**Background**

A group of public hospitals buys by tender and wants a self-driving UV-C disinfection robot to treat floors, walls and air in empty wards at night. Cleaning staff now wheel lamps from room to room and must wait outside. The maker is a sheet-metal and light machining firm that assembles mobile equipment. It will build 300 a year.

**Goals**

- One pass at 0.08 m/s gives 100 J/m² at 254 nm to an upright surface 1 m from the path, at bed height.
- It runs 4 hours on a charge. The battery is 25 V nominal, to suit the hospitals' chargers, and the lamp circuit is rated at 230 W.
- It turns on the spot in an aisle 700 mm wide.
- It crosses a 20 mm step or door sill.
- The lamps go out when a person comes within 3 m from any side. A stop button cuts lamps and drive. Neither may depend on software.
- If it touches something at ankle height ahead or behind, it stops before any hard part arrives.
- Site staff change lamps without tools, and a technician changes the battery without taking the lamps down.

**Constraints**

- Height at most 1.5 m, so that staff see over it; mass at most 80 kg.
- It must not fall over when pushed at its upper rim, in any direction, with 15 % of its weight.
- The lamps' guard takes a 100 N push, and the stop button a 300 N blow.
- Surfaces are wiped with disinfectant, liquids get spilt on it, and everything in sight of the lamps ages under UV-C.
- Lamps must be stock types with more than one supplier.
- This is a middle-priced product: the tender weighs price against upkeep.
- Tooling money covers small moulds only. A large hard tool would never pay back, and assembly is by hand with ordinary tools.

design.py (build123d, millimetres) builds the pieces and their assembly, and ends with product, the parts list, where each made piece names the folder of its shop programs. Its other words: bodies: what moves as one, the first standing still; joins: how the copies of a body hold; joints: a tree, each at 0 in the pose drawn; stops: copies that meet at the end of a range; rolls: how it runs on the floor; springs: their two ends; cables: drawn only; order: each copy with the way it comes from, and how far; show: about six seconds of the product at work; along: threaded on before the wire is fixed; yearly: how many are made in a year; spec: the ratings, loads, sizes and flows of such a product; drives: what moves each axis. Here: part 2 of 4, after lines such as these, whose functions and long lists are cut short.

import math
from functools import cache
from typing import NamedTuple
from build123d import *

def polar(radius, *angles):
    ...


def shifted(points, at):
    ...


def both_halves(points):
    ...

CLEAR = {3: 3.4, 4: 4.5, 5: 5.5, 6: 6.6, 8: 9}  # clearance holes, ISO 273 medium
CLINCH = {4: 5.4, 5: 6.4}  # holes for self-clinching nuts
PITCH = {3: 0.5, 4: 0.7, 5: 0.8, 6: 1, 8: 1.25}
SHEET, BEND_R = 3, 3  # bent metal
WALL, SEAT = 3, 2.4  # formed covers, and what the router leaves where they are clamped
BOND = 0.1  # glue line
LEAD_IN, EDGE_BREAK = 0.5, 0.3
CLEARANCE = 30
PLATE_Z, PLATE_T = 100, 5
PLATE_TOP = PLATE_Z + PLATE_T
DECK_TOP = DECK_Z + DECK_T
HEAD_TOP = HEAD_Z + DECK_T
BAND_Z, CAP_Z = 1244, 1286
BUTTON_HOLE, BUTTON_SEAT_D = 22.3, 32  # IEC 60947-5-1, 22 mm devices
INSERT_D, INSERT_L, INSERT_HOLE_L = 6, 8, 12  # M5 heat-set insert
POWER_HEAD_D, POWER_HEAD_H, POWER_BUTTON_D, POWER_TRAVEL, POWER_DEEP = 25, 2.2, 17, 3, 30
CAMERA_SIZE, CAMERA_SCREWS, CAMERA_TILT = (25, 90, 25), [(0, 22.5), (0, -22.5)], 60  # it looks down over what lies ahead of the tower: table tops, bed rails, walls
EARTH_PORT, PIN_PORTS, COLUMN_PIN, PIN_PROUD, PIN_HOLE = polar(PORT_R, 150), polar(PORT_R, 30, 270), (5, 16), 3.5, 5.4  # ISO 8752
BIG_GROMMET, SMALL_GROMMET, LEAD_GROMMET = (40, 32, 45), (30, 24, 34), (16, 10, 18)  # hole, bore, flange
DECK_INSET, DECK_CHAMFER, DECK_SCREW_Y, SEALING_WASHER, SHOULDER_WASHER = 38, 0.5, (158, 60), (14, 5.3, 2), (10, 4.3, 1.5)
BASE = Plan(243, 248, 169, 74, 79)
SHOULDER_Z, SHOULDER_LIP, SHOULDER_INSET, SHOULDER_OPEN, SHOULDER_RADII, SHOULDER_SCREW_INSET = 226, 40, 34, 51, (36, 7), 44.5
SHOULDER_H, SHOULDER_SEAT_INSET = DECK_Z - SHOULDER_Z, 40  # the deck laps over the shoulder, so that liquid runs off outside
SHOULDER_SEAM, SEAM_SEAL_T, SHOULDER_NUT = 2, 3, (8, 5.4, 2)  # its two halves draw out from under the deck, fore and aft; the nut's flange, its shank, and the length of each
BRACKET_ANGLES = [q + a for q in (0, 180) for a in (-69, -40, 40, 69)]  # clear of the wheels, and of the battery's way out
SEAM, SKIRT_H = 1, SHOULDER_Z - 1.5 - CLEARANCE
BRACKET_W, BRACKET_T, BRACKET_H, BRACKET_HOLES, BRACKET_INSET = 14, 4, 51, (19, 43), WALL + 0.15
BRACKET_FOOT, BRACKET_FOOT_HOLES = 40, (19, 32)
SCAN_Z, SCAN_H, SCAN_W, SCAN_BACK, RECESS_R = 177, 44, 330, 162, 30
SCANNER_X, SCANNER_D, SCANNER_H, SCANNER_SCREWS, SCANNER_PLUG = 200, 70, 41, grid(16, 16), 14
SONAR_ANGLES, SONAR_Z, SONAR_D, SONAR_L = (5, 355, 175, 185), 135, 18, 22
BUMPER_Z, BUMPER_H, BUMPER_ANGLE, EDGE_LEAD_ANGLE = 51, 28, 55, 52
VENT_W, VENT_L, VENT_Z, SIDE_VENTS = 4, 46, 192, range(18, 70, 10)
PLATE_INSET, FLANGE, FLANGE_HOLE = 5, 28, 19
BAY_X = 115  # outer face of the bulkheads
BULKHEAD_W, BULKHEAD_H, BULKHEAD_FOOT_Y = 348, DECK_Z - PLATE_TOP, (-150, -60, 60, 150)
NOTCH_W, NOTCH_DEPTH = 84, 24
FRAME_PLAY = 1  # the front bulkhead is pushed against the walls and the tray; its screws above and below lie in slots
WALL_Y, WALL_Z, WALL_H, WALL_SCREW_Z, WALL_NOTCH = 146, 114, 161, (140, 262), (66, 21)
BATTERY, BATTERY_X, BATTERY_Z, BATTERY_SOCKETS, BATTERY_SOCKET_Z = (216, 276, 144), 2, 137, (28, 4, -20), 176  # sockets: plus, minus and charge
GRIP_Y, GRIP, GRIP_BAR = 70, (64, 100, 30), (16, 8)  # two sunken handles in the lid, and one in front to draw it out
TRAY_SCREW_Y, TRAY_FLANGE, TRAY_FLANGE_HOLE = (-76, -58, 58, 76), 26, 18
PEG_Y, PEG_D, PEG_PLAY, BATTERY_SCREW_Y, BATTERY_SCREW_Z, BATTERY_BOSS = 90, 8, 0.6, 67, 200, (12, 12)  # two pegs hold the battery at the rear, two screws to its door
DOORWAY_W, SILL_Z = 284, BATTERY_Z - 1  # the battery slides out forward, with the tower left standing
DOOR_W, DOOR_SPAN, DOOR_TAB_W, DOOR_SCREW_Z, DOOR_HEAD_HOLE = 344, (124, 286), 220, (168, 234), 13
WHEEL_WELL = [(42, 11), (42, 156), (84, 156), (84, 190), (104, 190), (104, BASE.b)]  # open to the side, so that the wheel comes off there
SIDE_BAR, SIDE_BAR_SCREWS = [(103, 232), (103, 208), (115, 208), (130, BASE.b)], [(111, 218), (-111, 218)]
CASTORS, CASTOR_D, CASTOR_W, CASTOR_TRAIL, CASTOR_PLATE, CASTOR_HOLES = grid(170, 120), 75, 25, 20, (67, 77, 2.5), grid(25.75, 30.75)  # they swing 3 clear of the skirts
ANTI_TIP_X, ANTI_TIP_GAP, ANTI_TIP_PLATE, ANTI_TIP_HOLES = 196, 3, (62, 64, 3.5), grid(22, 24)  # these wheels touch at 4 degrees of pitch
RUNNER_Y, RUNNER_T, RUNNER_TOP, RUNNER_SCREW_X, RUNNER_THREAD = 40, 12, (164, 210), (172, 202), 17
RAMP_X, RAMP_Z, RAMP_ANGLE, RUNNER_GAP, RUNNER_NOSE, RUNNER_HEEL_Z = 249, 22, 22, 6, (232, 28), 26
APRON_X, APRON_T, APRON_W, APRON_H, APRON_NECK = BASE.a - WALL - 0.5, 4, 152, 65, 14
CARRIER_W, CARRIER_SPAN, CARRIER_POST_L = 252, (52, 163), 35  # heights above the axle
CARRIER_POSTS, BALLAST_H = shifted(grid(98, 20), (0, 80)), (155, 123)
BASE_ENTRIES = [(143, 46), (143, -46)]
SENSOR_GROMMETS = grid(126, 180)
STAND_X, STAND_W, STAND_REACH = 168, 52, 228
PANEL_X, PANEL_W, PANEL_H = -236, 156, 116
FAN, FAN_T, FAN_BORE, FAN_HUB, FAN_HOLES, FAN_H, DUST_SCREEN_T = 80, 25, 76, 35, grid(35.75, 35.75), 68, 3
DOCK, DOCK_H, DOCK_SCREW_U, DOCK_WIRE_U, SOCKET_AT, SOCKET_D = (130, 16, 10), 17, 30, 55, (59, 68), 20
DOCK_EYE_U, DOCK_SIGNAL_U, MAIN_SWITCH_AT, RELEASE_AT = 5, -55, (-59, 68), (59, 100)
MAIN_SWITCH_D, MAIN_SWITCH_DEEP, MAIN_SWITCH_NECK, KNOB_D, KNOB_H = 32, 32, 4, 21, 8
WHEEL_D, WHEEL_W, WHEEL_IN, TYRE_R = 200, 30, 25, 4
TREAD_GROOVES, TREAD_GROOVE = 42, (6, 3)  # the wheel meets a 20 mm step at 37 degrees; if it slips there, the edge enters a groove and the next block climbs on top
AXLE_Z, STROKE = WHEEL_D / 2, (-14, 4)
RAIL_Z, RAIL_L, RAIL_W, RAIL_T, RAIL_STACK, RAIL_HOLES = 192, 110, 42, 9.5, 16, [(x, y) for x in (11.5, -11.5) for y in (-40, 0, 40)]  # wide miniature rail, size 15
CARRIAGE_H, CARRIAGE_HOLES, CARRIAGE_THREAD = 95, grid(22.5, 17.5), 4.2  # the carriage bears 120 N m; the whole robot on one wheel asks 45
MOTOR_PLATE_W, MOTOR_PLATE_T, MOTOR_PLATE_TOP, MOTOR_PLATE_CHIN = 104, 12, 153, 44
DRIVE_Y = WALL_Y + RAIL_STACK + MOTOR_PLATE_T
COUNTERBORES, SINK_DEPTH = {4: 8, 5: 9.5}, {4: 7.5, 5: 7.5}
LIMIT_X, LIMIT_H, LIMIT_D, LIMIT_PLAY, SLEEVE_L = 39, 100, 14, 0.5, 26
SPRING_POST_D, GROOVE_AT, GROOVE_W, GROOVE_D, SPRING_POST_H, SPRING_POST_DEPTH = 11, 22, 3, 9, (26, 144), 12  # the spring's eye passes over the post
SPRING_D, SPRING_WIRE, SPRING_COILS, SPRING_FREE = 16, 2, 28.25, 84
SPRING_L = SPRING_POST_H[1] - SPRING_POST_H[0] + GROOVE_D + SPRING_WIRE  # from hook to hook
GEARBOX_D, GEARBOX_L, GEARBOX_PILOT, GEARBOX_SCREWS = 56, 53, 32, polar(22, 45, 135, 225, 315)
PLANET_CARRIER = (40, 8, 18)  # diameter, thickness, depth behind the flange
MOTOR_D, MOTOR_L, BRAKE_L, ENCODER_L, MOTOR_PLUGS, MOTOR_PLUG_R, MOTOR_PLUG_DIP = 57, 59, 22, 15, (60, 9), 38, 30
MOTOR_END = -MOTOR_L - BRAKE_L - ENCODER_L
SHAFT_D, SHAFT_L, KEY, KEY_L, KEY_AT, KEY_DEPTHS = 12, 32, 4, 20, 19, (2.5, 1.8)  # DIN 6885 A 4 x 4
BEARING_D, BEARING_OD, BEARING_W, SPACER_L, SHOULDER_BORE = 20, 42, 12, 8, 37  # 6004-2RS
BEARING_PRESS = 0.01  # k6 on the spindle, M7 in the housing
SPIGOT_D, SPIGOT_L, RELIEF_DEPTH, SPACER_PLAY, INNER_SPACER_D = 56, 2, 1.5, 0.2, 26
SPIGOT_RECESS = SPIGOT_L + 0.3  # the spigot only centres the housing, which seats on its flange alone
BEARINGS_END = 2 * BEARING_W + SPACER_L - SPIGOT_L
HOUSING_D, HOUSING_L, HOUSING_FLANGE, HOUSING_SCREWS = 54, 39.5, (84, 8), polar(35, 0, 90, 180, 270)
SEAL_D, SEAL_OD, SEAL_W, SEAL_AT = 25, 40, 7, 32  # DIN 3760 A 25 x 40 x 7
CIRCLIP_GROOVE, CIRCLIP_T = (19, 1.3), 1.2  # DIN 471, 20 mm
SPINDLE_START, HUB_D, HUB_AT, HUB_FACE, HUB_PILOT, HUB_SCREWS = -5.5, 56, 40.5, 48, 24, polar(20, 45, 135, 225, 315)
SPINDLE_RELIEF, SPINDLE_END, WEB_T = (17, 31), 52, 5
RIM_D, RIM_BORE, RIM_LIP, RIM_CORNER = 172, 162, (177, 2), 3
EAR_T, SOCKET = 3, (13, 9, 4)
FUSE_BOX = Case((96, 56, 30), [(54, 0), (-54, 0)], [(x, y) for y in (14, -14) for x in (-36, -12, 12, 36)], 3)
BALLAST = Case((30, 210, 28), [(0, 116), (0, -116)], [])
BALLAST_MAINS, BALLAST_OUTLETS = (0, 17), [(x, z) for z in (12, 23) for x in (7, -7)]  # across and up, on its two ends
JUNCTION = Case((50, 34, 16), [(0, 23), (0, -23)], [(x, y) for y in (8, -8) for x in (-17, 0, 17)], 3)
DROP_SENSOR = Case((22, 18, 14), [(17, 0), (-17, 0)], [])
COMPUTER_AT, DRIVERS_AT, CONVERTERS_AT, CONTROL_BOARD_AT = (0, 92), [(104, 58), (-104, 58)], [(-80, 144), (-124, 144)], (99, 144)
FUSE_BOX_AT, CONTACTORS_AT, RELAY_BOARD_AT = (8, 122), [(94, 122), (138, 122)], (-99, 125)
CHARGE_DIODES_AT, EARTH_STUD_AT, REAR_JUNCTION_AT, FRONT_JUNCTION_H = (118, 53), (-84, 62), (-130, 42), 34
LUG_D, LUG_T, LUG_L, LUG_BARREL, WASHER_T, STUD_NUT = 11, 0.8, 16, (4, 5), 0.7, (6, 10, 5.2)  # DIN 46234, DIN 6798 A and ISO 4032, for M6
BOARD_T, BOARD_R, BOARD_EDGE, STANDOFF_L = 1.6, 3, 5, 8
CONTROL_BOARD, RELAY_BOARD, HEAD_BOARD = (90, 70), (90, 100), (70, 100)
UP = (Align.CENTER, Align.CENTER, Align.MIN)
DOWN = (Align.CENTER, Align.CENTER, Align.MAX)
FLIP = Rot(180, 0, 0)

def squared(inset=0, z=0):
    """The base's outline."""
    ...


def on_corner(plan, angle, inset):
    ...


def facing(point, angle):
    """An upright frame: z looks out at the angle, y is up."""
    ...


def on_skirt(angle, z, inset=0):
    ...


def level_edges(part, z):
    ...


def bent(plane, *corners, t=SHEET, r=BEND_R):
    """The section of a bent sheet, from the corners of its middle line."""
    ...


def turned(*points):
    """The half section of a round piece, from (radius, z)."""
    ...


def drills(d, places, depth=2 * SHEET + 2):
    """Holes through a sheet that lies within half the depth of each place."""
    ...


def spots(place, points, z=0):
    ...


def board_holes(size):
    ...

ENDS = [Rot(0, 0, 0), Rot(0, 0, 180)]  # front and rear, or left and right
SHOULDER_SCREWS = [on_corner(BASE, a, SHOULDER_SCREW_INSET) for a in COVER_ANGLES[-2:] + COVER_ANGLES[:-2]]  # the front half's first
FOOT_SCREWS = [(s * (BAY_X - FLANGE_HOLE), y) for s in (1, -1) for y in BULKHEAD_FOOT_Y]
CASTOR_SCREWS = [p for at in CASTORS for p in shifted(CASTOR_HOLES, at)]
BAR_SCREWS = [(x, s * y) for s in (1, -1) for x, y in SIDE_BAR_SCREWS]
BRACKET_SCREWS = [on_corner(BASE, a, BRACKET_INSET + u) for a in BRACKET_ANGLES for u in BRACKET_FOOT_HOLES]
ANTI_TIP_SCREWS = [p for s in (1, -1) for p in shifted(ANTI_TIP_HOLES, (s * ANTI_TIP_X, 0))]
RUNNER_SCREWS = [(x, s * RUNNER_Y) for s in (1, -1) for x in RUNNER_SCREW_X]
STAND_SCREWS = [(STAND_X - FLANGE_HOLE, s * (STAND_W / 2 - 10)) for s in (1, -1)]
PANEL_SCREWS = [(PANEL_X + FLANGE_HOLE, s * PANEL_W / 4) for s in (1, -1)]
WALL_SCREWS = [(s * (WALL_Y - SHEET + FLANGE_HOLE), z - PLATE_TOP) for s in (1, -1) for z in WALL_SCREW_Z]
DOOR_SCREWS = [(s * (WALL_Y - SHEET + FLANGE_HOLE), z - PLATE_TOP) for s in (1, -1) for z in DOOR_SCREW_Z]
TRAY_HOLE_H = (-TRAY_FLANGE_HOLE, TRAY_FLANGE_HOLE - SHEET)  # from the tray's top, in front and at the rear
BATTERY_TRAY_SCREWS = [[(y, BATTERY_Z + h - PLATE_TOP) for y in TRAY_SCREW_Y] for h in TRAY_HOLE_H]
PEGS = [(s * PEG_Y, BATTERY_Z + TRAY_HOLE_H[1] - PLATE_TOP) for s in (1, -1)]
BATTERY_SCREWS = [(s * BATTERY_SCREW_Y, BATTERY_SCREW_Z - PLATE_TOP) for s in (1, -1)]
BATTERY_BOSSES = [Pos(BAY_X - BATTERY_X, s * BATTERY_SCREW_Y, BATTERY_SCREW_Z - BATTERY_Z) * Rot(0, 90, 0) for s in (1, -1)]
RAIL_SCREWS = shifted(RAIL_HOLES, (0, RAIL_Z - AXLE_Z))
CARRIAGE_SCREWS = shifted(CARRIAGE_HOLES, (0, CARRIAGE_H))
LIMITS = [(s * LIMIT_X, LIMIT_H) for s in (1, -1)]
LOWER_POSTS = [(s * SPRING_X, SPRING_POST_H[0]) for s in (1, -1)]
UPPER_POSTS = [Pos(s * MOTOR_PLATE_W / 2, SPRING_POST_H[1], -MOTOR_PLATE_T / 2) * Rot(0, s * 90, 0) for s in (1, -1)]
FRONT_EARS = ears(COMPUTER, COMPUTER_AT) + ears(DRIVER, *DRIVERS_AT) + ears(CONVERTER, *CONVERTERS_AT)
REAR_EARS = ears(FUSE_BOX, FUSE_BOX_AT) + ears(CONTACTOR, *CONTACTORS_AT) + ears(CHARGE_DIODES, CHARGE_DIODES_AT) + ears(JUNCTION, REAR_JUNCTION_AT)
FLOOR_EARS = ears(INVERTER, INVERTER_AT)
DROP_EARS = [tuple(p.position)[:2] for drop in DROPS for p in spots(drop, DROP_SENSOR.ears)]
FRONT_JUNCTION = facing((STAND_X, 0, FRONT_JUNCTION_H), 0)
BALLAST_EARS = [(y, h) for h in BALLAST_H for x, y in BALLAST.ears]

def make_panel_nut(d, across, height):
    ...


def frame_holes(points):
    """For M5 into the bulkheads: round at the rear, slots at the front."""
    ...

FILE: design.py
# Base covers

def shoulder_line(wall, past):
    """The shoulder's outside, or with a wall its inside, as (inset, z): rim, knee and top."""
    return [(wall - past / SHOULDER_LIP, -past), (wall + 1, SHOULDER_LIP - 0.45 * wall), (SHOULDER_INSET + 0.37 * wall, SHOULDER_H - wall)]


@cache
def shoulder_form(wall, past=0):
    line = shoulder_line(wall, past)
    with BuildPart() as form:
        loft([squared(*point) for point in line], ruled=True)
        for (_, z), radius in zip(line[1:], SHOULDER_RADII):
            fillet(level_edges(form.part, z), radius - wall)
    return form.part


def make_base_shoulder():
    """One of two halves. With it and the skirt below it off, all fuses, plugs and boards at that end lie open."""
    with BuildPart() as shoulder:
        add(shoulder_form(0))
        add(shoulder_form(WALL, 1), mode=Mode.SUBTRACT)
        extrude(squared(SHOULDER_SEAT_INSET, SHOULDER_H - SEAT), WALL, dir=(0, 0, -1), mode=Mode.SUBTRACT)  # seat for the nuts
        extrude(squared(SHOULDER_OPEN), SHOULDER_H, mode=Mode.SUBTRACT)
        add(drills(SHOULDER_NUT[1], spots(Pos(), SHOULDER_SCREWS, SHOULDER_H)), mode=Mode.SUBTRACT)
        split(bisect_by=Plane.YZ.offset(SHOULDER_SEAM / 2))
    return shoulder.part


def make_seam_seal():
    """Stuck to one end of each half of the shoulder; the other half squeezes it by a third."""
    with BuildPart() as seal:
        with BuildSketch(Plane.YZ) as section:
            for wall, past, mode in ((0, 0, Mode.ADD), (2 * WALL, 1, Mode.SUBTRACT)):
                line, y = [(BASE.b - inset, z) for inset, z in shoulder_line(wall, past)], BASE.b - SHOULDER_OPEN - past
                Polygon(*line, (y, line[-1][1]), (y, -past), align=None, mode=mode)
                for corner, radius in zip(line[1:], SHOULDER_RADII):
                    fillet(section.vertices().sort_by_distance(corner)[0], radius - wall)
        extrude(amount=SEAM_SEAL_T)
    return seal.part


def skirt(sonar_angles, lead_angle):
    """What both halves share; the half lies toward +x and stands on z = 0."""
    a, b = BASE.a - WALL / 2, BASE.b - WALL / 2
    with BuildPart() as half:
        extrude(bent(Plane.XY, (SEAM / 2, b), (a, b), (a, -b), (SEAM / 2, -b), t=WALL, r=BASE.r - WALL), SKIRT_H, dir=(0, 0, 1))
        add(drills(CLEAR[4], [on_skirt(t, PLATE_TOP + h - CLEARANCE) for t in BRACKET_ANGLES[:4] for h in BRACKET_HOLES], 10), mode=Mode.SUBTRACT)
        add(drills(SONAR_D + 0.5, [on_skirt(t, SONAR_Z - CLEARANCE) for t in sonar_angles], 10), mode=Mode.SUBTRACT)
        add(drills(LEAD_GROMMET[1], [on_skirt(lead_angle, BUMPER_Z - CLEARANCE)], 10), mode=Mode.SUBTRACT)  # the safety edge's lead
        with BuildSketch(Plane.XZ):  # air outlets in the sides
            with Locations(*[(x, VENT_Z - CLEARANCE) for x in SIDE_VENTS]):
                SlotOverall(VENT_L, VENT_W, rotation=90)
        extrude(amount=BASE.b, both=True, mode=Mode.SUBTRACT)
    return half.part


def make_front_skirt():
    end = math.degrees(math.asin((SCAN_W / 2 - BASE.cy) / (BASE.r - WALL)))
    with BuildPart() as front:
        add(skirt(SONAR_ANGLES[:2], EDGE_LEAD_ANGLE))
        with BuildSketch(Plane.XY.offset(SCAN_Z - CLEARANCE)):  # the scanner's notch, its ends square to the sheet
            ends = [on_corner(BASE, s * end, inset) for s, inset in ((1, 20), (1, -20), (-1, -20), (-1, 20))]
            Polygon(*ends[:2], (2 * BASE.a, 0), *ends[2:], align=None)
        extrude(amount=SKIRT_H, dir=(0, 0, 1), mode=Mode.SUBTRACT)
    return front.part


def make_rear_skirt():
    with BuildPart() as rear:
        add(skirt([t - 180 for t in SONAR_ANGLES[2:]], -EDGE_LEAD_ANGLE))
        with BuildSketch(Plane.YZ.shift_origin((0, 0, PLATE_TOP - CLEARANCE))):
            for u in range(-32, 33, 8):  # air inlet
                with Locations((u, FAN_H)):
                    SlotOverall(round(2 * math.sqrt((FAN_BORE / 2) ** 2 - u * u)), VENT_W + 1, rotation=90)
            with Locations((0, DOCK_H)):
                RectangleRounded(DOCK[0] + 2, DOCK[1] + 2, 4)
            with Locations(SOCKET_AT, MAIN_SWITCH_AT):
                Circle(SOCKET_D / 2 + 4)
            with Locations(RELEASE_AT):
                Circle(POWER_BUTTON_D / 2 + 2.5)
        extrude(amount=BASE.a, mode=Mode.SUBTRACT)
    return rear.part


def bumper_path(out):
    x, (tx, ty) = BASE.a + out, on_corner(BASE, BUMPER_ANGLE, -out)
    mx, my = on_corner(BASE, BUMPER_ANGLE / 2, -out)
    return Wire([Edge.make_three_point_arc((tx, -ty), (mx, -my), (x, -BASE.cy)), Edge.make_line((x, -BASE.cy), (x, BASE.cy)), Edge.make_three_point_arc((x, BASE.cy), (mx, my), (tx, ty))])


def make_safety_edge(thickness):
    with BuildPart() as edge:
        with BuildSketch(Plane(bumper_path(0) @ 0, (*polar(1, -BUMPER_ANGLE)[0], 0), bumper_path(0) % 0)) as section:
            Rectangle(thickness, BUMPER_H, align=(Align.MIN, Align.CENTER))
            fillet(section.vertices().group_by(Axis.X)[-1], min(thickness, BUMPER_H / 2) - 2)
        sweep(path=bumper_path(0))
    return edge.part


def make_skirt_bracket():
    t = BRACKET_T
    with BuildPart() as bracket:
        extrude(bent(Plane.ZY, (-BRACKET_FOOT, t / 2), (-t / 2, t / 2), (-t / 2, BRACKET_H), t=t, r=t), BRACKET_W / 2, both=True)
        add(drills(4, [Pos(0, h) for h in BRACKET_HOLES], 3 * t) + drills(CLEAR[5], [Pos(0, 0, -u) * Rot(90, 0, 0) for u in BRACKET_FOOT_HOLES], 3 * t), mode=Mode.SUBTRACT)
    return bracket.part


def make_recess_roof():
    with BuildPart() as roof:
        with BuildSketch():
            with Locations((SCAN_BACK - WALL, 0)):
                RectangleRounded(200, SCAN_W + 2 * WALL, RECESS_R + WALL, align=(Align.MIN, Align.CENTER))
            add(squared(WALL + 0.5), mode=Mode.INTERSECT)
        extrude(amount=WALL, dir=(0, 0, 1))
    return roof.part


def make_recess_floor():
    with BuildPart() as floor:
        add(make_recess_roof())
        add(drills(CLEAR[3], spots(Pos(SCANNER_X, 0), SCANNER_SCREWS)) + drills(SCANNER_PLUG, [Pos(SCANNER_X, 0)]), mode=Mode.SUBTRACT)
    return floor.part


def make_recess_wall():
    x, y = SCAN_BACK - WALL / 2, SCAN_W / 2 + WALL / 2
    end = BASE.cx + math.sqrt((BASE.r - WALL - 0.5) ** 2 - (SCAN_W / 2 + WALL - BASE.cy) ** 2)
    with BuildPart() as wall:
        extrude(bent(Plane.XY, (end, y), (x, y), (x, -y), (end, -y), t=WALL, r=RECESS_R), SCAN_H, dir=(0, 0, 1))
    return wall.part


# Frame

def make_base_plate():
    with BuildPart() as plate:
        with BuildSketch() as outline:
            add(squared(PLATE_INSET))
            with Locations(*ENDS):
                Polygon(*both_halves(WHEEL_WELL), align=None, mode=Mode.SUBTRACT)
            fillet(outline.vertices().filter_by(lambda v: 0 < abs(v.X) < WHEEL_WELL[-1][0] + 1 and not BASE.cx - 1 < abs(v.X) < BASE.cx + 1), 3)
            add(frame_holes(FOOT_SCREWS), mode=Mode.SUBTRACT)
            for d, points in ((CLEAR[8], CASTOR_SCREWS), (6, ANTI_TIP_SCREWS), (5, BRACKET_SCREWS + BAR_SCREWS), (CLEAR[5], STAND_SCREWS + PANEL_SCREWS + RUNNER_SCREWS),
                              (4, FLOOR_EARS + DROP_EARS), (SMALL_GROMMET[0], BASE_ENTRIES), (LEAD_GROMMET[0], SENSOR_GROMMETS)):
                with Locations(*points):
                    Circle(d / 2, mode=Mode.SUBTRACT)
        extrude(amount=PLATE_T)
    return plate.part


def make_apron():
    """Hangs from the base plate and backs the flat of a skirt behind its safety edge; the anti-tip wheel's screws hold it."""
    x, t, neck = APRON_X - APRON_T / 2, APRON_T, ANTI_TIP_PLATE[1] / 2
    with BuildPart() as apron:
        extrude(bent(Plane.XZ, (ANTI_TIP_X - ANTI_TIP_PLATE[0] / 2, -t / 2), (x, -t / 2), (x, -APRON_H), t=t, r=t), APRON_W / 2, both=True)
        with BuildSketch(Plane.YZ):
            with Locations((neck + APRON_W / 2, 0), (-neck - APRON_W / 2, 0)):
                RectangleRounded(APRON_W, 2 * APRON_NECK, t)
        extrude(amount=BASE.a, mode=Mode.SUBTRACT)
        add(drills(CLEAR[6], spots(Pos(ANTI_TIP_X, 0), ANTI_TIP_HOLES), 3 * t), mode=Mode.SUBTRACT)
    return apron.part


def make_step_runner():
    """Slides up a step's edge beside the anti-tip wheel; it hangs from the base plate, and its nose passes under the apron and the skirt."""
    back, front = RUNNER_TOP
    foot = RAMP_X - (RAMP_Z - RUNNER_GAP) / math.tan(math.radians(RAMP_ANGLE))
    with BuildPart() as runner:
        with BuildSketch(Plane.XZ) as outline:
            Polygon((back, PLATE_Z), (back, RUNNER_HEEL_Z), (foot, RUNNER_GAP), (RAMP_X, RAMP_Z), (RAMP_X, RUNNER_NOSE[1]), RUNNER_NOSE, (front, PLATE_Z), align=None)
            fillet(outline.vertices().group_by(Axis.X)[-1], 2)
            fillet(outline.vertices().filter_by(lambda v: v.X < RUNNER_NOSE[0] + 1 and v.Y < PLATE_Z - 1), 8)
        extrude(amount=RUNNER_T / 2, both=True)
        with Locations(*[(x, 0, PLATE_Z) for x in RUNNER_SCREW_X]):
            Cylinder(5 / 2, RUNNER_THREAD, align=DOWN, mode=Mode.SUBTRACT)
            Cylinder((5 - PITCH[5]) / 2, RUNNER_THREAD + 3, align=DOWN, mode=Mode.SUBTRACT)
    return runner.part


def make_side_bar():
    """Closes a wheel's well, and backs the skirts at their seam."""
    with BuildPart() as bar:
        with BuildSketch() as outline:
            Polygon(*both_halves(SIDE_BAR), align=None)
            add(squared(PLATE_INSET), mode=Mode.INTERSECT)
            fillet(outline.vertices().filter_by(lambda v: abs(v.X) > SIDE_BAR[0][0] - 1), 2)
            with Locations(*SIDE_BAR_SCREWS):
                Circle(CLEAR[5] / 2, mode=Mode.SUBTRACT)
        extrude(amount=PLATE_T)
    return bar.part


def upright(path, width, deck_screw_y):
    """A sheet across the bay, whose last flange lies under the deck; z = 0 is the face toward the covers."""
    top = BULKHEAD_H - SHEET / 2
    with BuildPart() as sheet:
        extrude(bent(Plane.ZY, *path, (-SHEET / 2, top), (FLANGE - SHEET, top)), width / 2, both=True)
        with BuildSketch():  # the harness passes over the battery here
            with Locations((0, BULKHEAD_H)):
                RectangleRounded(NOTCH_W, 2 * NOTCH_DEPTH, 8)
        extrude(amount=FLANGE, both=True, mode=Mode.SUBTRACT)
        add(drills(CLINCH[5], [Pos(s * y, top, FLANGE_HOLE - SHEET) * Rot(90, 0, 0) for y in deck_screw_y for s in (1, -1)]), mode=Mode.SUBTRACT)
    return sheet.part


def bulkhead(deck_screw_y, *holes):
    """The foot turns in, and the flange under the deck turns out."""
    with BuildPart() as sheet:
        add(upright([(-FLANGE, SHEET / 2), (-SHEET / 2, SHEET / 2)], BULKHEAD_W, deck_screw_y))
        for d, points in ((CLEAR[5], WALL_SCREWS), *holes):
            add(drills(d, spots(Pos(), points)), mode=Mode.SUBTRACT)
        add(drills(CLINCH[5], [Pos(y, 0, -FLANGE_HOLE) * Rot(90, 0, 0) for y in BULKHEAD_FOOT_Y]), mode=Mode.SUBTRACT)
    return sheet.part


def make_front_bulkhead():
    """A sill and two posts round the battery's doorway."""
    with BuildPart() as front:
        add(bulkhead(DECK_SCREW_Y[:1], (CLEAR[3], BATTERY_TRAY_SCREWS[0]), (CLEAR[5], DOOR_SCREWS)))
        with BuildSketch():
            with Locations((0, SILL_Z - PLATE_TOP)):
                RectangleRounded(DOORWAY_W, BULKHEAD_H, 3, align=(Align.CENTER, Align.MIN))
        extrude(amount=FLANGE, both=True, mode=Mode.SUBTRACT)
    return front.part


def make_battery_door():
    """Closes the doorway, props the deck, and carries computer, drivers, converters and control board."""
    low, high = (z - PLATE_TOP for z in DOOR_SPAN)
    with BuildPart() as door:
        add(upright([(-SHEET / 2, low)], DOOR_W, DECK_SCREW_Y[1:]))
        with BuildSketch():  # the flange passes between the posts' flanges and the guard rods' screws
            with Locations(*[(s * (DOOR_TAB_W + DOOR_W) / 2, high) for s in (1, -1)]):
                RectangleRounded(DOOR_W, FLANGE, 1.5, align=(Align.CENTER, Align.MIN))
            with Locations(*BATTERY_SCREWS):
                SlotCenterToCenter(2 * FRAME_PLAY, CLEAR[6], rotation=90)
        extrude(amount=FLANGE, both=True, mode=Mode.SUBTRACT)
        for d, points in ((CLEAR[5], DOOR_SCREWS), (DOOR_HEAD_HOLE, WALL_SCREWS), (3, FRONT_EARS + shifted(board_holes(CONTROL_BOARD), CONTROL_BOARD_AT))):
            add(drills(d, spots(Pos(), points)), mode=Mode.SUBTRACT)
    return door.part


def make_rear_bulkhead():
    with BuildPart() as rear:
        add(bulkhead(DECK_SCREW_Y, (CLEAR[3], BATTERY_TRAY_SCREWS[1]), (PEG_D + 2, PEGS), (CLEAR[6], [EARTH_STUD_AT]), (3, REAR_EARS + shifted(board_holes(RELAY_BOARD), RELAY_BOARD_AT))))
        with BuildSketch():  # window for the battery's plugs
            with Locations((-BATTERY_SOCKETS[1], BATTERY_SOCKET_Z - PLATE_TOP)):
                SlotOverall(84, 26)
        extrude(amount=-SHEET, mode=Mode.SUBTRACT)
    return rear.part


def make_side_wall():
    """Drawn about the axle; z = 0 is the face that carries the rail."""
    x, low = BAY_X - SHEET * 1.5, WALL_Z - AXLE_Z
    with BuildPart() as wall:
        extrude(bent(Plane.XZ.offset(-low), (-x, FLANGE - SHEET), (-x, -SHEET / 2), (x, -SHEET / 2), (x, FLANGE - SHEET)), WALL_H, dir=(0, 1, 0))
        with BuildSketch():  # the gear motor rises into this notch
            with Locations((0, low)):
                RectangleRounded(WALL_NOTCH[0], 2 * WALL_NOTCH[1], 10)
        extrude(amount=-SHEET, mode=Mode.SUBTRACT)
        add(drills(4, spots(Pos(), RAIL_SCREWS + CARRIER_POSTS)) + drills(CLEAR[6], spots(Pos(), LIMITS + LOWER_POSTS)), mode=Mode.SUBTRACT)
        add(drills(CLINCH[5], [Pos(s * x, z - AXLE_Z, FLANGE_HOLE - SHEET) * Rot(0, 90, 0) for s in (1, -1) for z in WALL_SCREW_Z + DOOR_SCREW_Z]), mode=Mode.SUBTRACT)
    return wall.part


def make_ballast_carrier():
    """Stands off a side wall, and holds the ballasts above the wheel; drawn about the axle."""
    low, high = CARRIER_SPAN
    with BuildPart() as carrier:
        with BuildSketch():
            with Locations((0, low)):
                RectangleRounded(CARRIER_W, high - low, 4, align=(Align.CENTER, Align.MIN))
            for d, points in ((CLEAR[4], CARRIER_POSTS), (CLINCH[4], BALLAST_EARS)):
                with Locations(*points):
                    Circle(d / 2, mode=Mode.SUBTRACT)
        extrude(amount=SHEET)
    return carrier.part


def make_battery_tray():
    """Its front flange turns down, so that the battery slides over it."""
    x = BAY_X - SHEET * 1.5
    with BuildPart() as tray:
        extrude(bent(Plane.XZ, (-x, TRAY_FLANGE - SHEET), (-x, -SHEET / 2), (x, -SHEET / 2), (x, -TRAY_FLANGE)), BATTERY[1] / 2, both=True)
        with BuildSketch():
            with Locations((0, BATTERY[1] / 4), (0, -BATTERY[1] / 4)):
                RectangleRounded(80, 90, 12)
        extrude(amount=-SHEET, mode=Mode.SUBTRACT)
        add(drills(3, [Pos(s * x, y, h) * Rot(0, 90, 0) for s, h in zip((1, -1), TRAY_HOLE_H) for y in TRAY_SCREW_Y]), mode=Mode.SUBTRACT)
        add(drills(PEG_D + PEG_PLAY, [Pos(-x, s * PEG_Y, TRAY_HOLE_H[1]) * Rot(0, 90, 0) for s in (1, -1)]), mode=Mode.SUBTRACT)
    return tray.part

def make_scanner_stand():
    x, top = STAND_X - SHEET / 2, SCAN_Z - WALL - PLATE_TOP - SHEET / 2
    with BuildPart() as stand:
        extrude(bent(Plane.XZ, (STAND_X - FLANGE, SHEET / 2), (x, SHEET / 2), (x, top), (STAND_REACH, top)), STAND_W / 2, both=True)
        add(drills(CLINCH[5], spots(Pos(), STAND_SCREWS)) + drills(CLEAR[3], spots(Pos(SCANNER_X, 0), SCANNER_SCREWS, top)) + drills(SCANNER_PLUG, [Pos(SCANNER_X, 0, top)]), mode=Mode.SUBTRACT)
        add(drills(3, spots(FRONT_JUNCTION, JUNCTION.ears)), mode=Mode.SUBTRACT)
    return stand.part


def make_rear_panel():
    """Carries the fan, the dock contacts, the charging socket, the main switch and the release button; z = 0 is the face toward the skirt."""
    with BuildPart() as panel:
        extrude(bent(Plane.ZY, (-FLANGE, SHEET / 2), (-SHEET / 2, SHEET / 2), (-SHEET / 2, PANEL_H)), PANEL_W / 2, both=True)
        for d, points in ((FAN_BORE, [(0, FAN_H)]), (CLINCH[4], shifted(FAN_HOLES, (0, FAN_H))), (SOCKET_D + 0.2, [SOCKET_AT]), (BUTTON_HOLE, [MAIN_SWITCH_AT, RELEASE_AT]),
                          (CLEAR[4], [(DOCK_SCREW_U, DOCK_H), (-DOCK_SCREW_U, DOCK_H)]), (8.5, [(DOCK_WIRE_U, DOCK_H), (DOCK_SIGNAL_U, DOCK_H)])):
            add(drills(d, spots(Pos(), points)), mode=Mode.SUBTRACT)
        add(drills(CLINCH[5], [Pos(y, 0, PANEL_X - x) * Rot(90, 0, 0) for x, y in PANEL_SCREWS]), mode=Mode.SUBTRACT)
    return panel.part


def make_dust_screen():
    with BuildPart() as screen:
        Cylinder(FAN_BORE / 2 + 4, DUST_SCREEN_T, align=UP)
    return screen.part


# Drive unit

def motor_plate_outline():
    w, chin = MOTOR_PLATE_W / 2, MOTOR_PLATE_CHIN
    with BuildSketch(mode=Mode.PRIVATE) as outline:
        Polygon((w - 30, -chin), (w, 30 - chin), (w, MOTOR_PLATE_TOP), (-w, MOTOR_PLATE_TOP), (-w, 30 - chin), (30 - w, -chin), align=None)
        fillet(outline.vertices().group_by(Axis.Y)[-1], 4)
        fillet(outline.vertices().filter_by(lambda v: v.Y < 0), 20)
    return outline.sketch


def limit_slots():
    """The plate's ends of stroke, round the two limit blocks."""
    with BuildSketch(mode=Mode.PRIVATE) as slots:
        with Locations(*shifted(LIMITS, (0, -sum(STROKE) / 2))):
            SlotOverall(STROKE[1] - STROKE[0] + LIMIT_D, LIMIT_D + LIMIT_PLAY, rotation=90)
    return slots.sketch


def make_motor_plate():
    with BuildPart() as plate:
        extrude(motor_plate_outline(), MOTOR_PLATE_T, dir=(0, 0, -1))
        extrude(limit_slots(), MOTOR_PLATE_T, dir=(0, 0, -1), mode=Mode.SUBTRACT)
        Cylinder(SPIGOT_D / 2, SPIGOT_RECESS, align=DOWN, mode=Mode.SUBTRACT)
        Cylinder(SHOULDER_BORE / 2, SPIGOT_L + RELIEF_DEPTH, align=DOWN, mode=Mode.SUBTRACT)
        Hole(GEARBOX_PILOT / 2 + 0.02)
        for m, points in ((5, GEARBOX_SCREWS), (4, CARRIAGE_SCREWS)):
            with Locations(*points):
                CounterBoreHole(CLEAR[m] / 2, COUNTERBORES[m] / 2, SINK_DEPTH[m])
        with Locations(*HOUSING_SCREWS):
            Hole(5 / 2)
        with Locations(*UPPER_POSTS):
            Cylinder(5 / 2, SPRING_POST_DEPTH, align=DOWN, mode=Mode.SUBTRACT)
            Cylinder((5 - PITCH[5]) / 2, SPRING_POST_DEPTH + 3, align=DOWN, mode=Mode.SUBTRACT)
    return plate.part


def housing_profile():
    """Outside and bore as (radius, z), each from the spigot outward."""
    c, spigot, flange, barrel = LEAD_IN, SPIGOT_D / 2 - 0.02, HOUSING_FLANGE[0] / 2, HOUSING_D / 2
    start, h, seat = -SPIGOT_L, HOUSING_FLANGE[1], (BEARING_OD - BEARING_PRESS) / 2
    outside = [(spigot - c, start), (spigot, start + c), (spigot, 0), (flange - c, 0), (flange, c), (flange, h - c), (flange - c, h),
               (barrel + 1, h), (barrel, h + 1), (barrel, HOUSING_L - 1), (barrel - 1, HOUSING_L)]
    bore = [(seat + c, start), (seat, start + c), (seat, BEARINGS_END), (SHOULDER_BORE / 2, BEARINGS_END),
            (SHOULDER_BORE / 2, SEAL_AT), (SEAL_OD / 2, SEAL_AT), (SEAL_OD / 2, HOUSING_L - c), (SEAL_OD / 2 + c, HOUSING_L)]
    return outside, bore


def make_bearing_housing():
    outside, bore = housing_profile()
    with BuildPart() as housing:
        revolve(turned(*outside, *bore[::-1]), Axis.Z)
        with Locations(*HOUSING_SCREWS):
            Hole(CLEAR[5] / 2)
    return housing.part


def spindle_profile():
    """Outside and bore as (radius, z), each from the gearbox outward, without the circlip's groove."""
    c, seat, land, hub, pilot = LEAD_IN, (BEARING_D + BEARING_PRESS) / 2, SEAL_D / 2, HUB_D / 2, HUB_PILOT / 2 - 0.02
    outside = [(seat - c, SPINDLE_START), (seat, SPINDLE_START + c), (seat, BEARINGS_END), (land - c, BEARINGS_END), (land, BEARINGS_END + 3 * c), (land, HUB_AT),
               (hub - c, HUB_AT), (hub, HUB_AT + c), (hub, HUB_FACE - c), (hub - c, HUB_FACE), (pilot, HUB_FACE), (pilot, SPINDLE_END - c), (pilot - c, SPINDLE_END)]
    bore = [(SHAFT_D / 2 + c, SPINDLE_START), (SHAFT_D / 2, SPINDLE_START + c), (SHAFT_D / 2, SPINDLE_RELIEF[1]), (SPINDLE_RELIEF[0] / 2, SPINDLE_RELIEF[1]), (SPINDLE_RELIEF[0] / 2, SPINDLE_END)]
    return outside, bore


def make_spindle():
    outside, bore = spindle_profile()
    with BuildPart() as spindle:
        revolve(turned(*outside, *bore[::-1]), Axis.Z)
        with BuildSketch(Plane.XY.offset(-SPIGOT_L)):
            Circle(BEARING_D)
            Circle(CIRCLIP_GROOVE[0] / 2, mode=Mode.SUBTRACT)
        extrude(amount=-CIRCLIP_GROOVE[1], mode=Mode.SUBTRACT)
        Box(SHAFT_D / 2 + KEY_DEPTHS[1], KEY, 2 * SPINDLE_END, align=(Align.MIN, Align.CENTER, Align.CENTER), mode=Mode.SUBTRACT)
        with Locations(*HUB_SCREWS):
            Hole(5 / 2)
    return spindle.part


def rim_profile():
    """Outside and inside as (radius, z), each from the open side outward."""
    c, r, lip, start, end = LEAD_IN, RIM_D / 2, RIM_LIP[0] / 2, WHEEL_IN, HUB_FACE + WEB_T
    outside = [(lip - c, start), (lip, start + c), (lip, start + RIM_LIP[1]), (r, start + RIM_LIP[1]), (r, end - 1), (r - 1, end)]
    inside = [(RIM_BORE / 2 + c, start), (RIM_BORE / 2, start + c), (RIM_BORE / 2, HUB_FACE - RIM_CORNER), (RIM_BORE / 2 - RIM_CORNER, HUB_FACE),
              (HUB_PILOT / 2 + c, HUB_FACE), (HUB_PILOT / 2, HUB_FACE + c), (HUB_PILOT / 2, end)]
    return outside, inside


def make_rim():
    outside, inside = rim_profile()
    with BuildPart() as rim:
        revolve(turned(*outside, *inside[::-1]), Axis.Z)
        with Locations(*HUB_SCREWS):
            Hole(CLEAR[5] / 2)
    return rim.part


def make_tyre():
    with BuildPart() as tyre:
        Cylinder(WHEEL_D / 2, WHEEL_W)
        fillet(tyre.edges().filter_by(GeomType.CIRCLE), TYRE_R)
        Hole(RIM_D / 2 + BOND / 2)
        with Locations((0, 0, -WHEEL_W / 2)):
            Cylinder(RIM_LIP[0] / 2 + 0.25, RIM_LIP[1], align=UP, mode=Mode.SUBTRACT)
        with BuildSketch():
            with PolarLocations(WHEEL_D / 2, TREAD_GROOVES):
                RectangleRounded(2 * TREAD_GROOVE[1], TREAD_GROOVE[0], 1)
        extrude(amount=WHEEL_W / 2, both=True, mode=Mode.SUBTRACT)
    return tyre.part


def sleeve(d, bore, length):
    with BuildPart() as ring:
        Cylinder(d / 2, length, align=UP)
        chamfer(ring.edges().filter_by(GeomType.CIRCLE), EDGE_BREAK)
        Hole(bore / 2)
    return ring.part


def make_bearing_spacer():
    return sleeve(BEARING_OD - SPACER_PLAY, SHOULDER_BORE, SPACER_L)


def make_inner_spacer():
    """As long as the outer one: the spindle's press force goes from inner ring to inner ring, and not through the balls."""
    return sleeve(INNER_SPACER_D, BEARING_D + SPACER_PLAY, SPACER_L)


def tapped_sleeve(d):
    """Held by a screw from behind the side wall."""
    with BuildPart() as pin:
        add(sleeve(d, 6 - PITCH[6], SLEEVE_L))
        Cylinder(6 / 2, SPRING_POST_DEPTH, align=UP, mode=Mode.SUBTRACT)
    return pin.part


def grooved(blank):
    with BuildPart() as post:
        add(blank)
        with BuildSketch(Plane.XY.offset(GROOVE_AT)):  # the spring's eye lies here
            Circle(SPRING_POST_D)
            Circle(GROOVE_D / 2, mode=Mode.SUBTRACT)
        extrude(amount=GROOVE_W / 2, both=True, mode=Mode.SUBTRACT)
    return post.part


def make_limit_block():
    return tapped_sleeve(LIMIT_D)


def make_wall_post():
    return grooved(tapped_sleeve(SPRING_POST_D))


def make_plate_post():
    return grooved(sleeve(SPRING_POST_D, CLEAR[5], SLEEVE_L))


def make_spring():
    """An eye at each end; the eyes are crossed, as the posts are."""
    r, eye = (SPRING_D - SPRING_WIRE) / 2, SPRING_D - SPRING_WIRE
    with BuildPart() as spring:
        with Locations((0, 0, eye)):
            Cylinder(SPRING_D / 2, SPRING_L - 2 * eye, align=UP)
        Hole(SPRING_D / 2 - SPRING_WIRE)
        for end in (Pos(0, 0, r), Pos(0, 0, SPRING_L - r) * Rot(0, 0, 90) * FLIP):
            with BuildSketch(Plane(end * Rot(90, 0, 0))):
                Circle(SPRING_D / 2)
                with Locations((r - 0.2, 0)):
                    Rectangle(SPRING_WIRE - 0.4, r + 1, align=(Align.CENTER, Align.MIN))
                Circle(SPRING_D / 2 - SPRING_WIRE, mode=Mode.SUBTRACT)
            extrude(amount=SPRING_WIRE / 2, both=True)
        Box(2 * SPRING_D, 2 * SPRING_D, SPRING_L, align=UP, mode=Mode.INTERSECT)  # its length counts to the middle of the wire
    return spring.part


def make_gearbox():
    with BuildPart() as gearbox:
        Cylinder(GEARBOX_D / 2, GEARBOX_L, align=DOWN)
        chamfer(gearbox.edges().filter_by(GeomType.CIRCLE), LEAD_IN)
        with BuildSketch(Plane.XY.offset(-11), Plane.XY.offset(6 - GEARBOX_L)):  # joints of the ring gear
            Circle(GEARBOX_D)
            Circle(GEARBOX_D / 2 - 0.4, mode=Mode.SUBTRACT)
        extrude(amount=0.5, mode=Mode.SUBTRACT)
        Cylinder(GEARBOX_PILOT / 2, 4, align=UP)
        with Locations(*GEARBOX_SCREWS):
            Cylinder(5 / 2, 10, align=DOWN, mode=Mode.SUBTRACT)
        Cylinder(SHAFT_D / 2 + 0.05, 2 * PLANET_CARRIER[2], mode=Mode.SUBTRACT)
        with Locations((0, 0, 0.05 - PLANET_CARRIER[2])):
            Cylinder(PLANET_CARRIER[0] / 2 + 0.1, PLANET_CARRIER[1] + 0.1, align=DOWN, mode=Mode.SUBTRACT)
    return gearbox.part


def make_wheel_motor():
    with BuildPart() as motor:
        Cylinder(MOTOR_D / 2, MOTOR_L, align=DOWN)
        chamfer(motor.edges().filter_by(GeomType.CIRCLE), 1)
        Cylinder(MOTOR_D / 2 - 1.5, MOTOR_L + BRAKE_L, align=DOWN)  # the brake
        Cylinder(MOTOR_D / 2 - 3, -MOTOR_END, align=DOWN)  # the encoder's cap
        fillet(motor.edges().sort_by(Axis.Z)[0], 2)
        with Locations(*[Pos(0, 0, MOTOR_END + h) * Rot(0, 90, 0) for h in MOTOR_PLUGS]):
            Cylinder(5.5, MOTOR_PLUG_R, align=UP)
    return motor.part


def make_key():
    with BuildPart() as key:
        with BuildSketch(Plane.YZ.offset(SHAFT_D / 2 - KEY_DEPTHS[0])):
            with Locations((0, KEY_AT)):
                SlotOverall(KEY_L, KEY, rotation=90)
        extrude(amount=KEY)
    return key.part


def make_gearbox_shaft():
    with BuildPart() as shaft:
        with Locations((0, 0, SHAFT_L)):
            Cylinder(SHAFT_D / 2 - 0.01, SHAFT_L + PLANET_CARRIER[2], align=DOWN)
        with Locations((0, 0, -PLANET_CARRIER[2])):
            Cylinder(PLANET_CARRIER[0] / 2, PLANET_CARRIER[1], align=DOWN)
        chamfer(shaft.edges().sort_by(Axis.Z)[-1], LEAD_IN)
        add(make_key(), mode=Mode.SUBTRACT)
    return shaft.part


def make_bearing_inner():
    with BuildPart() as ring:
        Cylinder(27 / 2, BEARING_W, align=UP)
        Hole(BEARING_D / 2)
    return ring.part


def make_bearing_outer():
    r, w = BEARING_OD / 2, BEARING_W
    with BuildPart() as ring:
        revolve(turned((13.55, 0.3), (17.5, 0.3), (17.5, 0), (r, 0), (r, w), (17.5, w), (17.5, w - 0.3), (13.55, w - 0.3)), Axis.Z)
    return ring.part


def make_seal():
    r, outer, w = SEAL_D / 2, SEAL_OD / 2, SEAL_W
    with BuildPart() as seal:
        revolve(turned((outer, 0), (outer, w), (r + 1.5, w), (r + 1.4, 5), (r, 2), (r + 1.6, 0.4), (r + 2.5, 1), (r + 2.1, 5), (outer - 2, 5), (outer - 2, 0)), Axis.Z)
    return seal.part


def make_circlip():
    r = CIRCLIP_GROOVE[0] / 2
    with BuildPart() as clip:
        with BuildSketch():
            with Locations((0, 0.5)):
                Circle(r + 2.1)
            with Locations((-3.8, -r - 1.2), (3.8, -r - 1.2)):
                Circle(2.2)
                Circle(1, mode=Mode.SUBTRACT)
            Circle(r, mode=Mode.SUBTRACT)
            Rectangle(3.6, 2 * r, align=(Align.CENTER, Align.MAX), mode=Mode.SUBTRACT)
        extrude(amount=CIRCLIP_T)
    return clip.part


def rail_section(play):
    w = RAIL_W / 2 + play
    half = [(w, 0), (w, 4.5), (w - 1.2, 5.8), (w - 1.2, 6.8), (w, 8), (w, RAIL_T + play)]
    return turned(*both_halves(half))


def make_rail():
    with BuildPart() as rail:
        extrude(rail_section(0), RAIL_L / 2, both=True)
        with Locations(*[(x, y, RAIL_T) for x, y in RAIL_HOLES]):
            CounterBoreHole(CLEAR[4] / 2, COUNTERBORES[4] / 2, 4.5)
    return rail.part


def make_carriage():
    with BuildPart() as carriage:
        with Locations((0, 0, 3.4)):
            Box(60, 57, RAIL_STACK - 3.4, align=UP)
            Box(59, 73.8, RAIL_STACK - 4, align=UP)  # end caps
        extrude(rail_section(0.05), RAIL_L / 2, both=True, mode=Mode.SUBTRACT)
        with Locations(*[(x, y, RAIL_STACK) for x, y in CARRIAGE_HOLES]):
            Cylinder(4 / 2, CARRIAGE_THREAD, align=DOWN, mode=Mode.SUBTRACT)
    return carriage.part


# Castors

def make_castor_plate():
    with BuildPart() as plate:
        Box(*CASTOR_PLATE, align=DOWN)
        fillet(plate.edges().filter_by(Axis.Z), 6)
        with Locations(*CASTOR_HOLES):
            Hole(8.2 / 2)
        revolve(turned((0, -2.5), (18, -2.5), (23, -6.9), (5, -6.9), (5, -14.1), (7.4, -14.1), (5, -16.5), (0, -16.5)), Axis.Z)  # upper race and king pin
    return plate.part


def axle_bolt(axle):
    with BuildPart() as bolt:
        with Locations(axle):
            Cylinder(4, 40)
        with BuildSketch(Plane(axle).offset(18.5), Plane(axle).offset(-23.5)):
            RegularPolygon(6.5, 6, major_radius=False)
        extrude(amount=5)
    return bolt.part


def make_castor_fork():
    top, x, z = -11.5, -CASTOR_TRAIL, CASTOR_D / 2 - PLATE_Z
    with BuildPart() as fork:
        extrude(bent(Plane.YZ, (-17.25, -PLATE_Z), (-17.25, top - 1.25), (17.25, top - 1.25), (17.25, -PLATE_Z), t=2.5, r=3.5), CASTOR_D, both=True)
        with BuildSketch(Plane.XZ):
            Polygon((25, top), (-25, top), (x - 11, z), (x - 6, z - 10), (x + 6, z - 9), (25, top - 9), align=None)
        extrude(amount=CASTOR_D, both=True, mode=Mode.INTERSECT)
        with Locations((0, 0, top)):
            Cone(25, 23, 4.5, align=UP)  # lower race
            Cylinder(5.1, 12, mode=Mode.SUBTRACT)
        add(axle_bolt(Pos(x, 0, z) * Rot(90, 0, 0)))
    return fork.part


def make_anti_tip_fork():
    z = ANTI_TIP_GAP + CASTOR_D / 2 - PLATE_Z + APRON_T
    with BuildPart() as fork:
        Box(*ANTI_TIP_PLATE, align=DOWN)
        fillet(fork.edges().filter_by(Axis.Z), 6)
        with Locations(*ANTI_TIP_HOLES):
            Hole(CLEAR[6] / 2)
        with BuildSketch(Plane.XZ.offset(16), Plane.XZ.offset(-18.5)):
            Polygon(*both_halves([(28, 0), (11, z - 4), (6, z - 10)]), align=None)
        extrude(amount=2.5, dir=(0, -1, 0))
        add(axle_bolt(Pos(0, 0, z) * Rot(90, 0, 0)))
    return fork.part


def make_castor_wheel():
    with BuildPart() as wheel:
        Cylinder(CASTOR_D / 2, CASTOR_W)
        fillet(wheel.edges().filter_by(GeomType.CIRCLE), 4)
        with Locations((0, 0, CASTOR_W / 2), (0, 0, -CASTOR_W / 2)):
            Cylinder(CASTOR_D / 3, 14, mode=Mode.SUBTRACT)
        Cylinder(9, 31.8)
        Hole(4.05)
    return wheel.part


# Bought electrics

def cased(case, fins=0):
    """A case on z = 0 with screw ears, keyed sockets and cooling grooves."""
    length, width, height = case.size
    with BuildPart() as unit:
        Box(*case.size, align=UP)
        fillet(unit.edges().filter_by(Axis.Z), 3)
        if fins:
            with Locations((0, 0, height)), GridLocations(length / (fins + 1), 0, fins, 1):
                Box(2.5, width / 3, 3, align=DOWN, mode=Mode.SUBTRACT)
        with BuildSketch():
            for x, y in case.ears:
                SlotCenterPoint((x, 0) if abs(y) > width / 2 else (0, y), (x, y), 10)
            with Locations(*case.ears):
                Circle(CLEAR[case.screw] / 2, mode=Mode.SUBTRACT)
        extrude(amount=EAR_T)
        for x, y in case.sockets:
            with Locations((x, y, height)):
                Box(*SOCKET, align=UP)
                with Locations((0, SOCKET[1] / 2, 0)):
                    Box(3, 1.6, SOCKET[2], align=UP)  # the plug's key
    return unit.part


def make_fuse_box():
    with BuildPart() as box:
        add(cased(FUSE_BOX))
        with Locations((0, 0, FUSE_BOX.size[2])), GridLocations(13, 0, 7, 1):  # blade fuses
            Box(5, 14, 7, align=UP)
    return box.part


def ballast_socket(across, up, end):
    return Pos(across, end * BALLAST.size[1] / 2, up) * Rot(-90 * end, 0, 0)


def make_ballast():
    with BuildPart() as ballast:
        add(cased(BALLAST))
        with Locations(ballast_socket(*BALLAST_MAINS, -1), *[ballast_socket(*at, 1) for at in BALLAST_OUTLETS]):
            Box(*SOCKET[:2], 2 * SOCKET[2])
    return ballast.part


def make_main_switch_body():
    """z = 0 is the panel's outer face."""
    with BuildPart() as body:
        with Locations((0, 0, -SHEET)):
            Cylinder(MAIN_SWITCH_D / 2, MAIN_SWITCH_DEEP, align=DOWN)
            Cylinder(22 / 2, SHEET + MAIN_SWITCH_NECK, align=UP)
        with Locations((0, 0, MAIN_SWITCH_NECK)):
            Cylinder(5.05, 14.1, align=DOWN, mode=Mode.SUBTRACT)
    return body.part


def make_main_switch_knob():
    with BuildPart() as knob:
        with Locations((0, 0, MAIN_SWITCH_NECK + 0.2)):
            Box(7, KNOB_D, KNOB_H, align=UP)
            Cylinder(KNOB_D / 2, 2, align=UP)
            Cylinder(KNOB_D / 2, KNOB_H, align=UP, mode=Mode.INTERSECT)
            Cylinder(5, 14.25, align=DOWN)
    return knob.part


def make_battery():
    with BuildPart() as battery:
        Box(*BATTERY, align=UP)
        fillet(battery.edges().filter_by(Axis.Z), 5)
        with BuildSketch(Plane.XY.offset(BATTERY[2] - 15)):  # the lid's seam
            Rectangle(*BATTERY[:2])
            RectangleRounded(BATTERY[0] - 1, BATTERY[1] - 1, 4.5, mode=Mode.SUBTRACT)
        extrude(amount=1, mode=Mode.SUBTRACT)
        with Locations(*[(-BATTERY[0] / 2, y, BATTERY_SOCKET_Z - BATTERY_Z) for y in BATTERY_SOCKETS]):
            Box(16, 16, 16, mode=Mode.SUBTRACT)
        with Locations((0, GRIP_Y, BATTERY[2]), (0, -GRIP_Y, BATTERY[2]), Pos(BATTERY[0] / 2, 0, BATTERY[2] / 2) * Rot(0, 90, 0)):
            Box(*GRIP, align=DOWN, mode=Mode.SUBTRACT)
            Box(GRIP_BAR[0], GRIP[1], GRIP_BAR[1], align=DOWN)
        with Locations(*BATTERY_BOSSES):
            Cylinder(BATTERY_BOSS[0] / 2, BATTERY_BOSS[1], align=DOWN)
            Cylinder(6 / 2, BATTERY_BOSS[1], align=DOWN, mode=Mode.SUBTRACT)
        with Locations(*[Pos(-BAY_X - BATTERY_X, s * PEG_Y, TRAY_HOLE_H[1]) * Rot(0, 90, 0) for s in (1, -1)]):
            Cylinder(PEG_D / 2, BAY_X, align=UP)
        chamfer(battery.edges().group_by(Axis.X)[0], 1)
    return battery.part


def make_scanner():
    r = SCANNER_D / 2
    with BuildPart() as scanner:
        revolve(turned((0, 0), (r, 0), (r, 17), (r - 3, 18), (r - 5, 34), (r - 4, 34), (r - 4, SCANNER_H - 2), (r - 6, SCANNER_H), (0, SCANNER_H)), Axis.Z)
        with Locations(*SCANNER_SCREWS):
            Cylinder(3 / 2, 6, align=UP, mode=Mode.SUBTRACT)
    return scanner.part


def make_camera():
    with BuildPart() as camera:
        Box(*CAMERA_SIZE, align=UP)
        fillet(camera.edges().filter_by(Axis.X), 8)
        with Locations(*CAMERA_SCREWS):
            Cylinder(3 / 2, 6, align=UP, mode=Mode.SUBTRACT)
        with Locations(Pos(0, -CAMERA_SIZE[1] / 2, CAMERA_SIZE[2] / 2) * Rot(90, 0, 0)):
            Box(*SOCKET[:2], 2 * SOCKET[2])
        with Locations(*[Pos(CAMERA_SIZE[0] / 2, y, CAMERA_SIZE[2] / 2) * Rot(0, 90, 0) for y in (-32, -17, 12, 33)]):  # lenses and projector
            Cylinder(5, 2, mode=Mode.SUBTRACT)
    return camera.part


def make_drop_sensor():
    with BuildPart() as sensor:
        add(cased(DROP_SENSOR))
        with Locations((5, 0, DROP_SENSOR.size[2]), (-5, 0, DROP_SENSOR.size[2])):
            Cylinder(3.5, 2)
    return sensor.part


def make_sonar():
    r = SONAR_D / 2
    with BuildPart() as sonar:
        revolve(turned((0, -SONAR_L), (r, -SONAR_L), (r, 0), (r + 3, 0), (r + 3, 1), (r + 1.5, 2), (r - 1, 2), (r - 1, 1.5), (0, 1.5)), Axis.Z)
    return sonar.part


def make_fan_frame():
    with BuildPart() as frame:
        with BuildSketch():
            RectangleRounded(FAN, FAN, 4)
            Circle(FAN_BORE / 2, mode=Mode.SUBTRACT)
            with Locations(*FAN_HOLES):
                Circle(4.3 / 2, mode=Mode.SUBTRACT)
        extrude(amount=FAN_T)
        Cylinder(FAN_HUB / 2, 3, align=UP)
        with PolarLocations(0, 2):
            Box(FAN - 1, 4, 3, align=UP)
            Box(4, FAN - 1, 3, align=UP)
    return frame.part


def make_fan_rotor():
    with BuildPart() as rotor:
        with Locations((0, 0, 3.1)):
            Cylinder(FAN_HUB / 2, FAN_T - 4, align=UP)
        with PolarLocations(FAN_HUB / 2 + 7, 7), Locations(Pos(0, 0, FAN_T / 2 + 1) * Rot(45, 0, 0)):
            Box(23, 20, 1.2)
    return rotor.part


def make_dock_contacts():
    with BuildPart() as block:
        with BuildSketch():
            RectangleRounded(*DOCK[:2], 3)
        extrude(amount=DOCK[2])
        with Locations((DOCK[0] / 4, 0, DOCK[2]), (-DOCK[0] / 4, 0, DOCK[2])):
            Box(DOCK[0] / 3, DOCK[1] - 6, 1, align=UP)
        with Locations((DOCK_EYE_U, 0, DOCK[2]), (-DOCK_EYE_U, 0, DOCK[2])):  # two eyes for the dock's beacon
            Cylinder(3, 4, mode=Mode.SUBTRACT)
        with Locations((DOCK_SCREW_U, 0), (-DOCK_SCREW_U, 0)):
            Cylinder(4 / 2, 7, align=UP, mode=Mode.SUBTRACT)
    return block.part


def make_charge_socket():
    """GX20, four pins."""
    with BuildPart() as socket:
        revolve(turned((0, -11), (8, -11), (8, -2.5), (12, -2.5), (12, 0), (SOCKET_D / 2, 0), (SOCKET_D / 2, 13), (8.5, 13), (8.5, 3), (0, 3)), Axis.Z)
        with Locations((0, 0, 3)), PolarLocations(5.5, 4):
            Cylinder(1, 7, align=UP)
    return socket.part


def board(size):
    with BuildPart() as bare:
        with BuildSketch():
            RectangleRounded(*size, BOARD_R)
            with Locations(*board_holes(size)):
                Circle(3.2 / 2, mode=Mode.SUBTRACT)
        extrude(amount=BOARD_T)
    return bare.part


def make_control_board():
    return board(CONTROL_BOARD)


def make_relay_board():
    return board(RELAY_BOARD)


def make_head_board():
    return board(HEAD_BOARD)


# Fasteners

SCREW_HEADS = {"ISO4762": {3: (5.5, 3, 2.5), 4: (7, 4, 3), 5: (8.5, 5, 4)}, "TAPPING": {2.9: (5.5, 2.4, 2)},
               "ISO7380": {3: (5.7, 1.65, 2), 4: (7.6, 2.2, 2.5), 5: (9.5, 2.75, 3), 6: (10.5, 3.3, 4), 8: (14, 4.4, 5)}}
LOCK_NUT_SIZES = {6: (10, 5.2, 7), 8: (13, 6.8, 9.2)}  # across flats, height of the hexagon, whole height
CLINCH_BODIES = {4: 7.9, 5: 8.7}


@cache
def make_screw(name):
    kind, size = name.split()
    d, length = map(float, size.lstrip("M").split("x"))
    head, height, key = SCREW_HEADS[kind][d]
    with BuildPart() as screw:
        Cylinder(head / 2, height, align=UP)
        fillet(screw.edges().sort_by(Axis.Z)[-1], height * (0.1 if kind == "ISO4762" else 0.8))
        Cylinder(d / 2, length, align=DOWN)
        chamfer(screw.edges().sort_by(Axis.Z)[0], 0.12 * d)
        with BuildSketch(Plane.XY.offset(height)):
            RegularPolygon(key / 2, 6, major_radius=False)
        extrude(amount=-0.55 * height, mode=Mode.SUBTRACT)
    return screw.part


@cache
def make_nut(name):
    kind, d = name.split()[0], int(name.split("M")[1])
    with BuildPart() as nut:
        if kind == "CLINCH":
            Cylinder(CLINCH_BODIES[d] / 2, 2, align=UP)
            Cylinder(CLINCH[d] / 2, 0.9, align=DOWN)
        else:
            across, hexagon, height = LOCK_NUT_SIZES[d]
            add(make_panel_nut(d, across, hexagon))
            Cylinder(0.47 * across, height, align=UP)  # the collar with the nylon ring
            fillet(nut.edges().sort_by(Axis.Z)[-1], 0.7)
        Hole(d / 2)
    return nut.part


def make_earth_lug():
    d, length = LUG_BARREL
    with BuildPart() as lug:
        with BuildSketch():
            Circle(LUG_D / 2)
            Rectangle(LUG_L - length + 0.5, d - 0.6, align=(Align.MIN, Align.CENTER))
            Circle(6.5 / 2, mode=Mode.SUBTRACT)
        extrude(amount=LUG_T)
        with BuildSketch(Plane.YZ.offset(LUG_L)):
            with Locations((0, d / 2)):
                Circle(d / 2)
                Circle(d / 2 - LUG_T, mode=Mode.SUBTRACT)
        extrude(amount=-length)
    return lug.part


def make_toothed_washer():
    with BuildPart() as washer:
        with BuildSketch():
            Circle(LUG_D / 2)
            Circle(6.4 / 2, mode=Mode.SUBTRACT)
            with PolarLocations(LUG_D / 2, 12):
                Rectangle(2.2, 0.5, mode=Mode.SUBTRACT)
        extrude(amount=WASHER_T)
    return washer.part


def make_standoff(d, across, length):
    with BuildPart() as standoff:
        with BuildSketch():
            RegularPolygon(across / 2, 6, major_radius=False)
        extrude(amount=length)
        Cylinder(d / 2, 6, align=DOWN)
        with Locations((0, 0, length)):
            Cylinder(d / 2, 2 * d, align=DOWN, mode=Mode.SUBTRACT)
    return standoff.part


def make_column_pin():
    d, length = COLUMN_PIN
    with BuildPart() as pin:
        Cylinder(d / 2, length, align=UP)
        chamfer(pin.edges().filter_by(GeomType.CIRCLE), LEAD_IN)
        Hole(d / 2 - 1)
        Box(d, 0.8, length, align=(Align.MIN, Align.CENTER, Align.MIN), mode=Mode.SUBTRACT)
    return pin.part


def make_shoulder_nut():
    """Pressed into the shoulder's flange from below, so that its screw draws it tighter."""
    flange, shank, length = SHOULDER_NUT
    with BuildPart() as nut:
        Cylinder(flange / 2, length, align=UP)
        Cylinder(shank / 2, length, align=DOWN)
        Hole(4 / 2)
    return nut.part


def make_sealing_washer(d, bore, thickness):
    with BuildPart() as washer:
        Cylinder(d / 2, thickness, align=UP)
        Hole(bore / 2)
    return washer.part


def make_insert():
    with BuildPart() as insert:
        Cylinder(INSERT_D / 2, INSERT_L, align=DOWN)
        Hole(5 / 2)
    return insert.part


# Where the groups stand

on_plate, on_deck, on_head, on_cap = (Pos(0, 0, z) for z in (PLATE_TOP, DECK_TOP, HEAD_TOP, CAP_Z))
front, rear = bays = [end * facing((BAY_X, 0, PLATE_TOP), 0) for end in ENDS]
door = front * Pos(0, 0, SHEET)
walls = [end * facing((0, WALL_Y, AXLE_Z), 90) for end in ENDS]
axles = [end * facing((0, DRIVE_Y, AXLE_Z), 90) for end in ENDS]
gearboxes = [axle * Pos(0, 0, -MOTOR_PLATE_T) for axle in axles]
motors = [gearbox * Pos(0, 0, -GEARBOX_L) * Rot(0, 0, turn) for gearbox, turn in zip(gearboxes, (180 + MOTOR_PLUG_DIP, -MOTOR_PLUG_DIP))]  # plugs forward, under the base plate
bearings = [axle * Pos(0, 0, z) for axle in axles for z in (-SPIGOT_L, BEARINGS_END - BEARING_W)]
plate_posts = [axle * post for axle in axles for post in UPPER_POSTS]
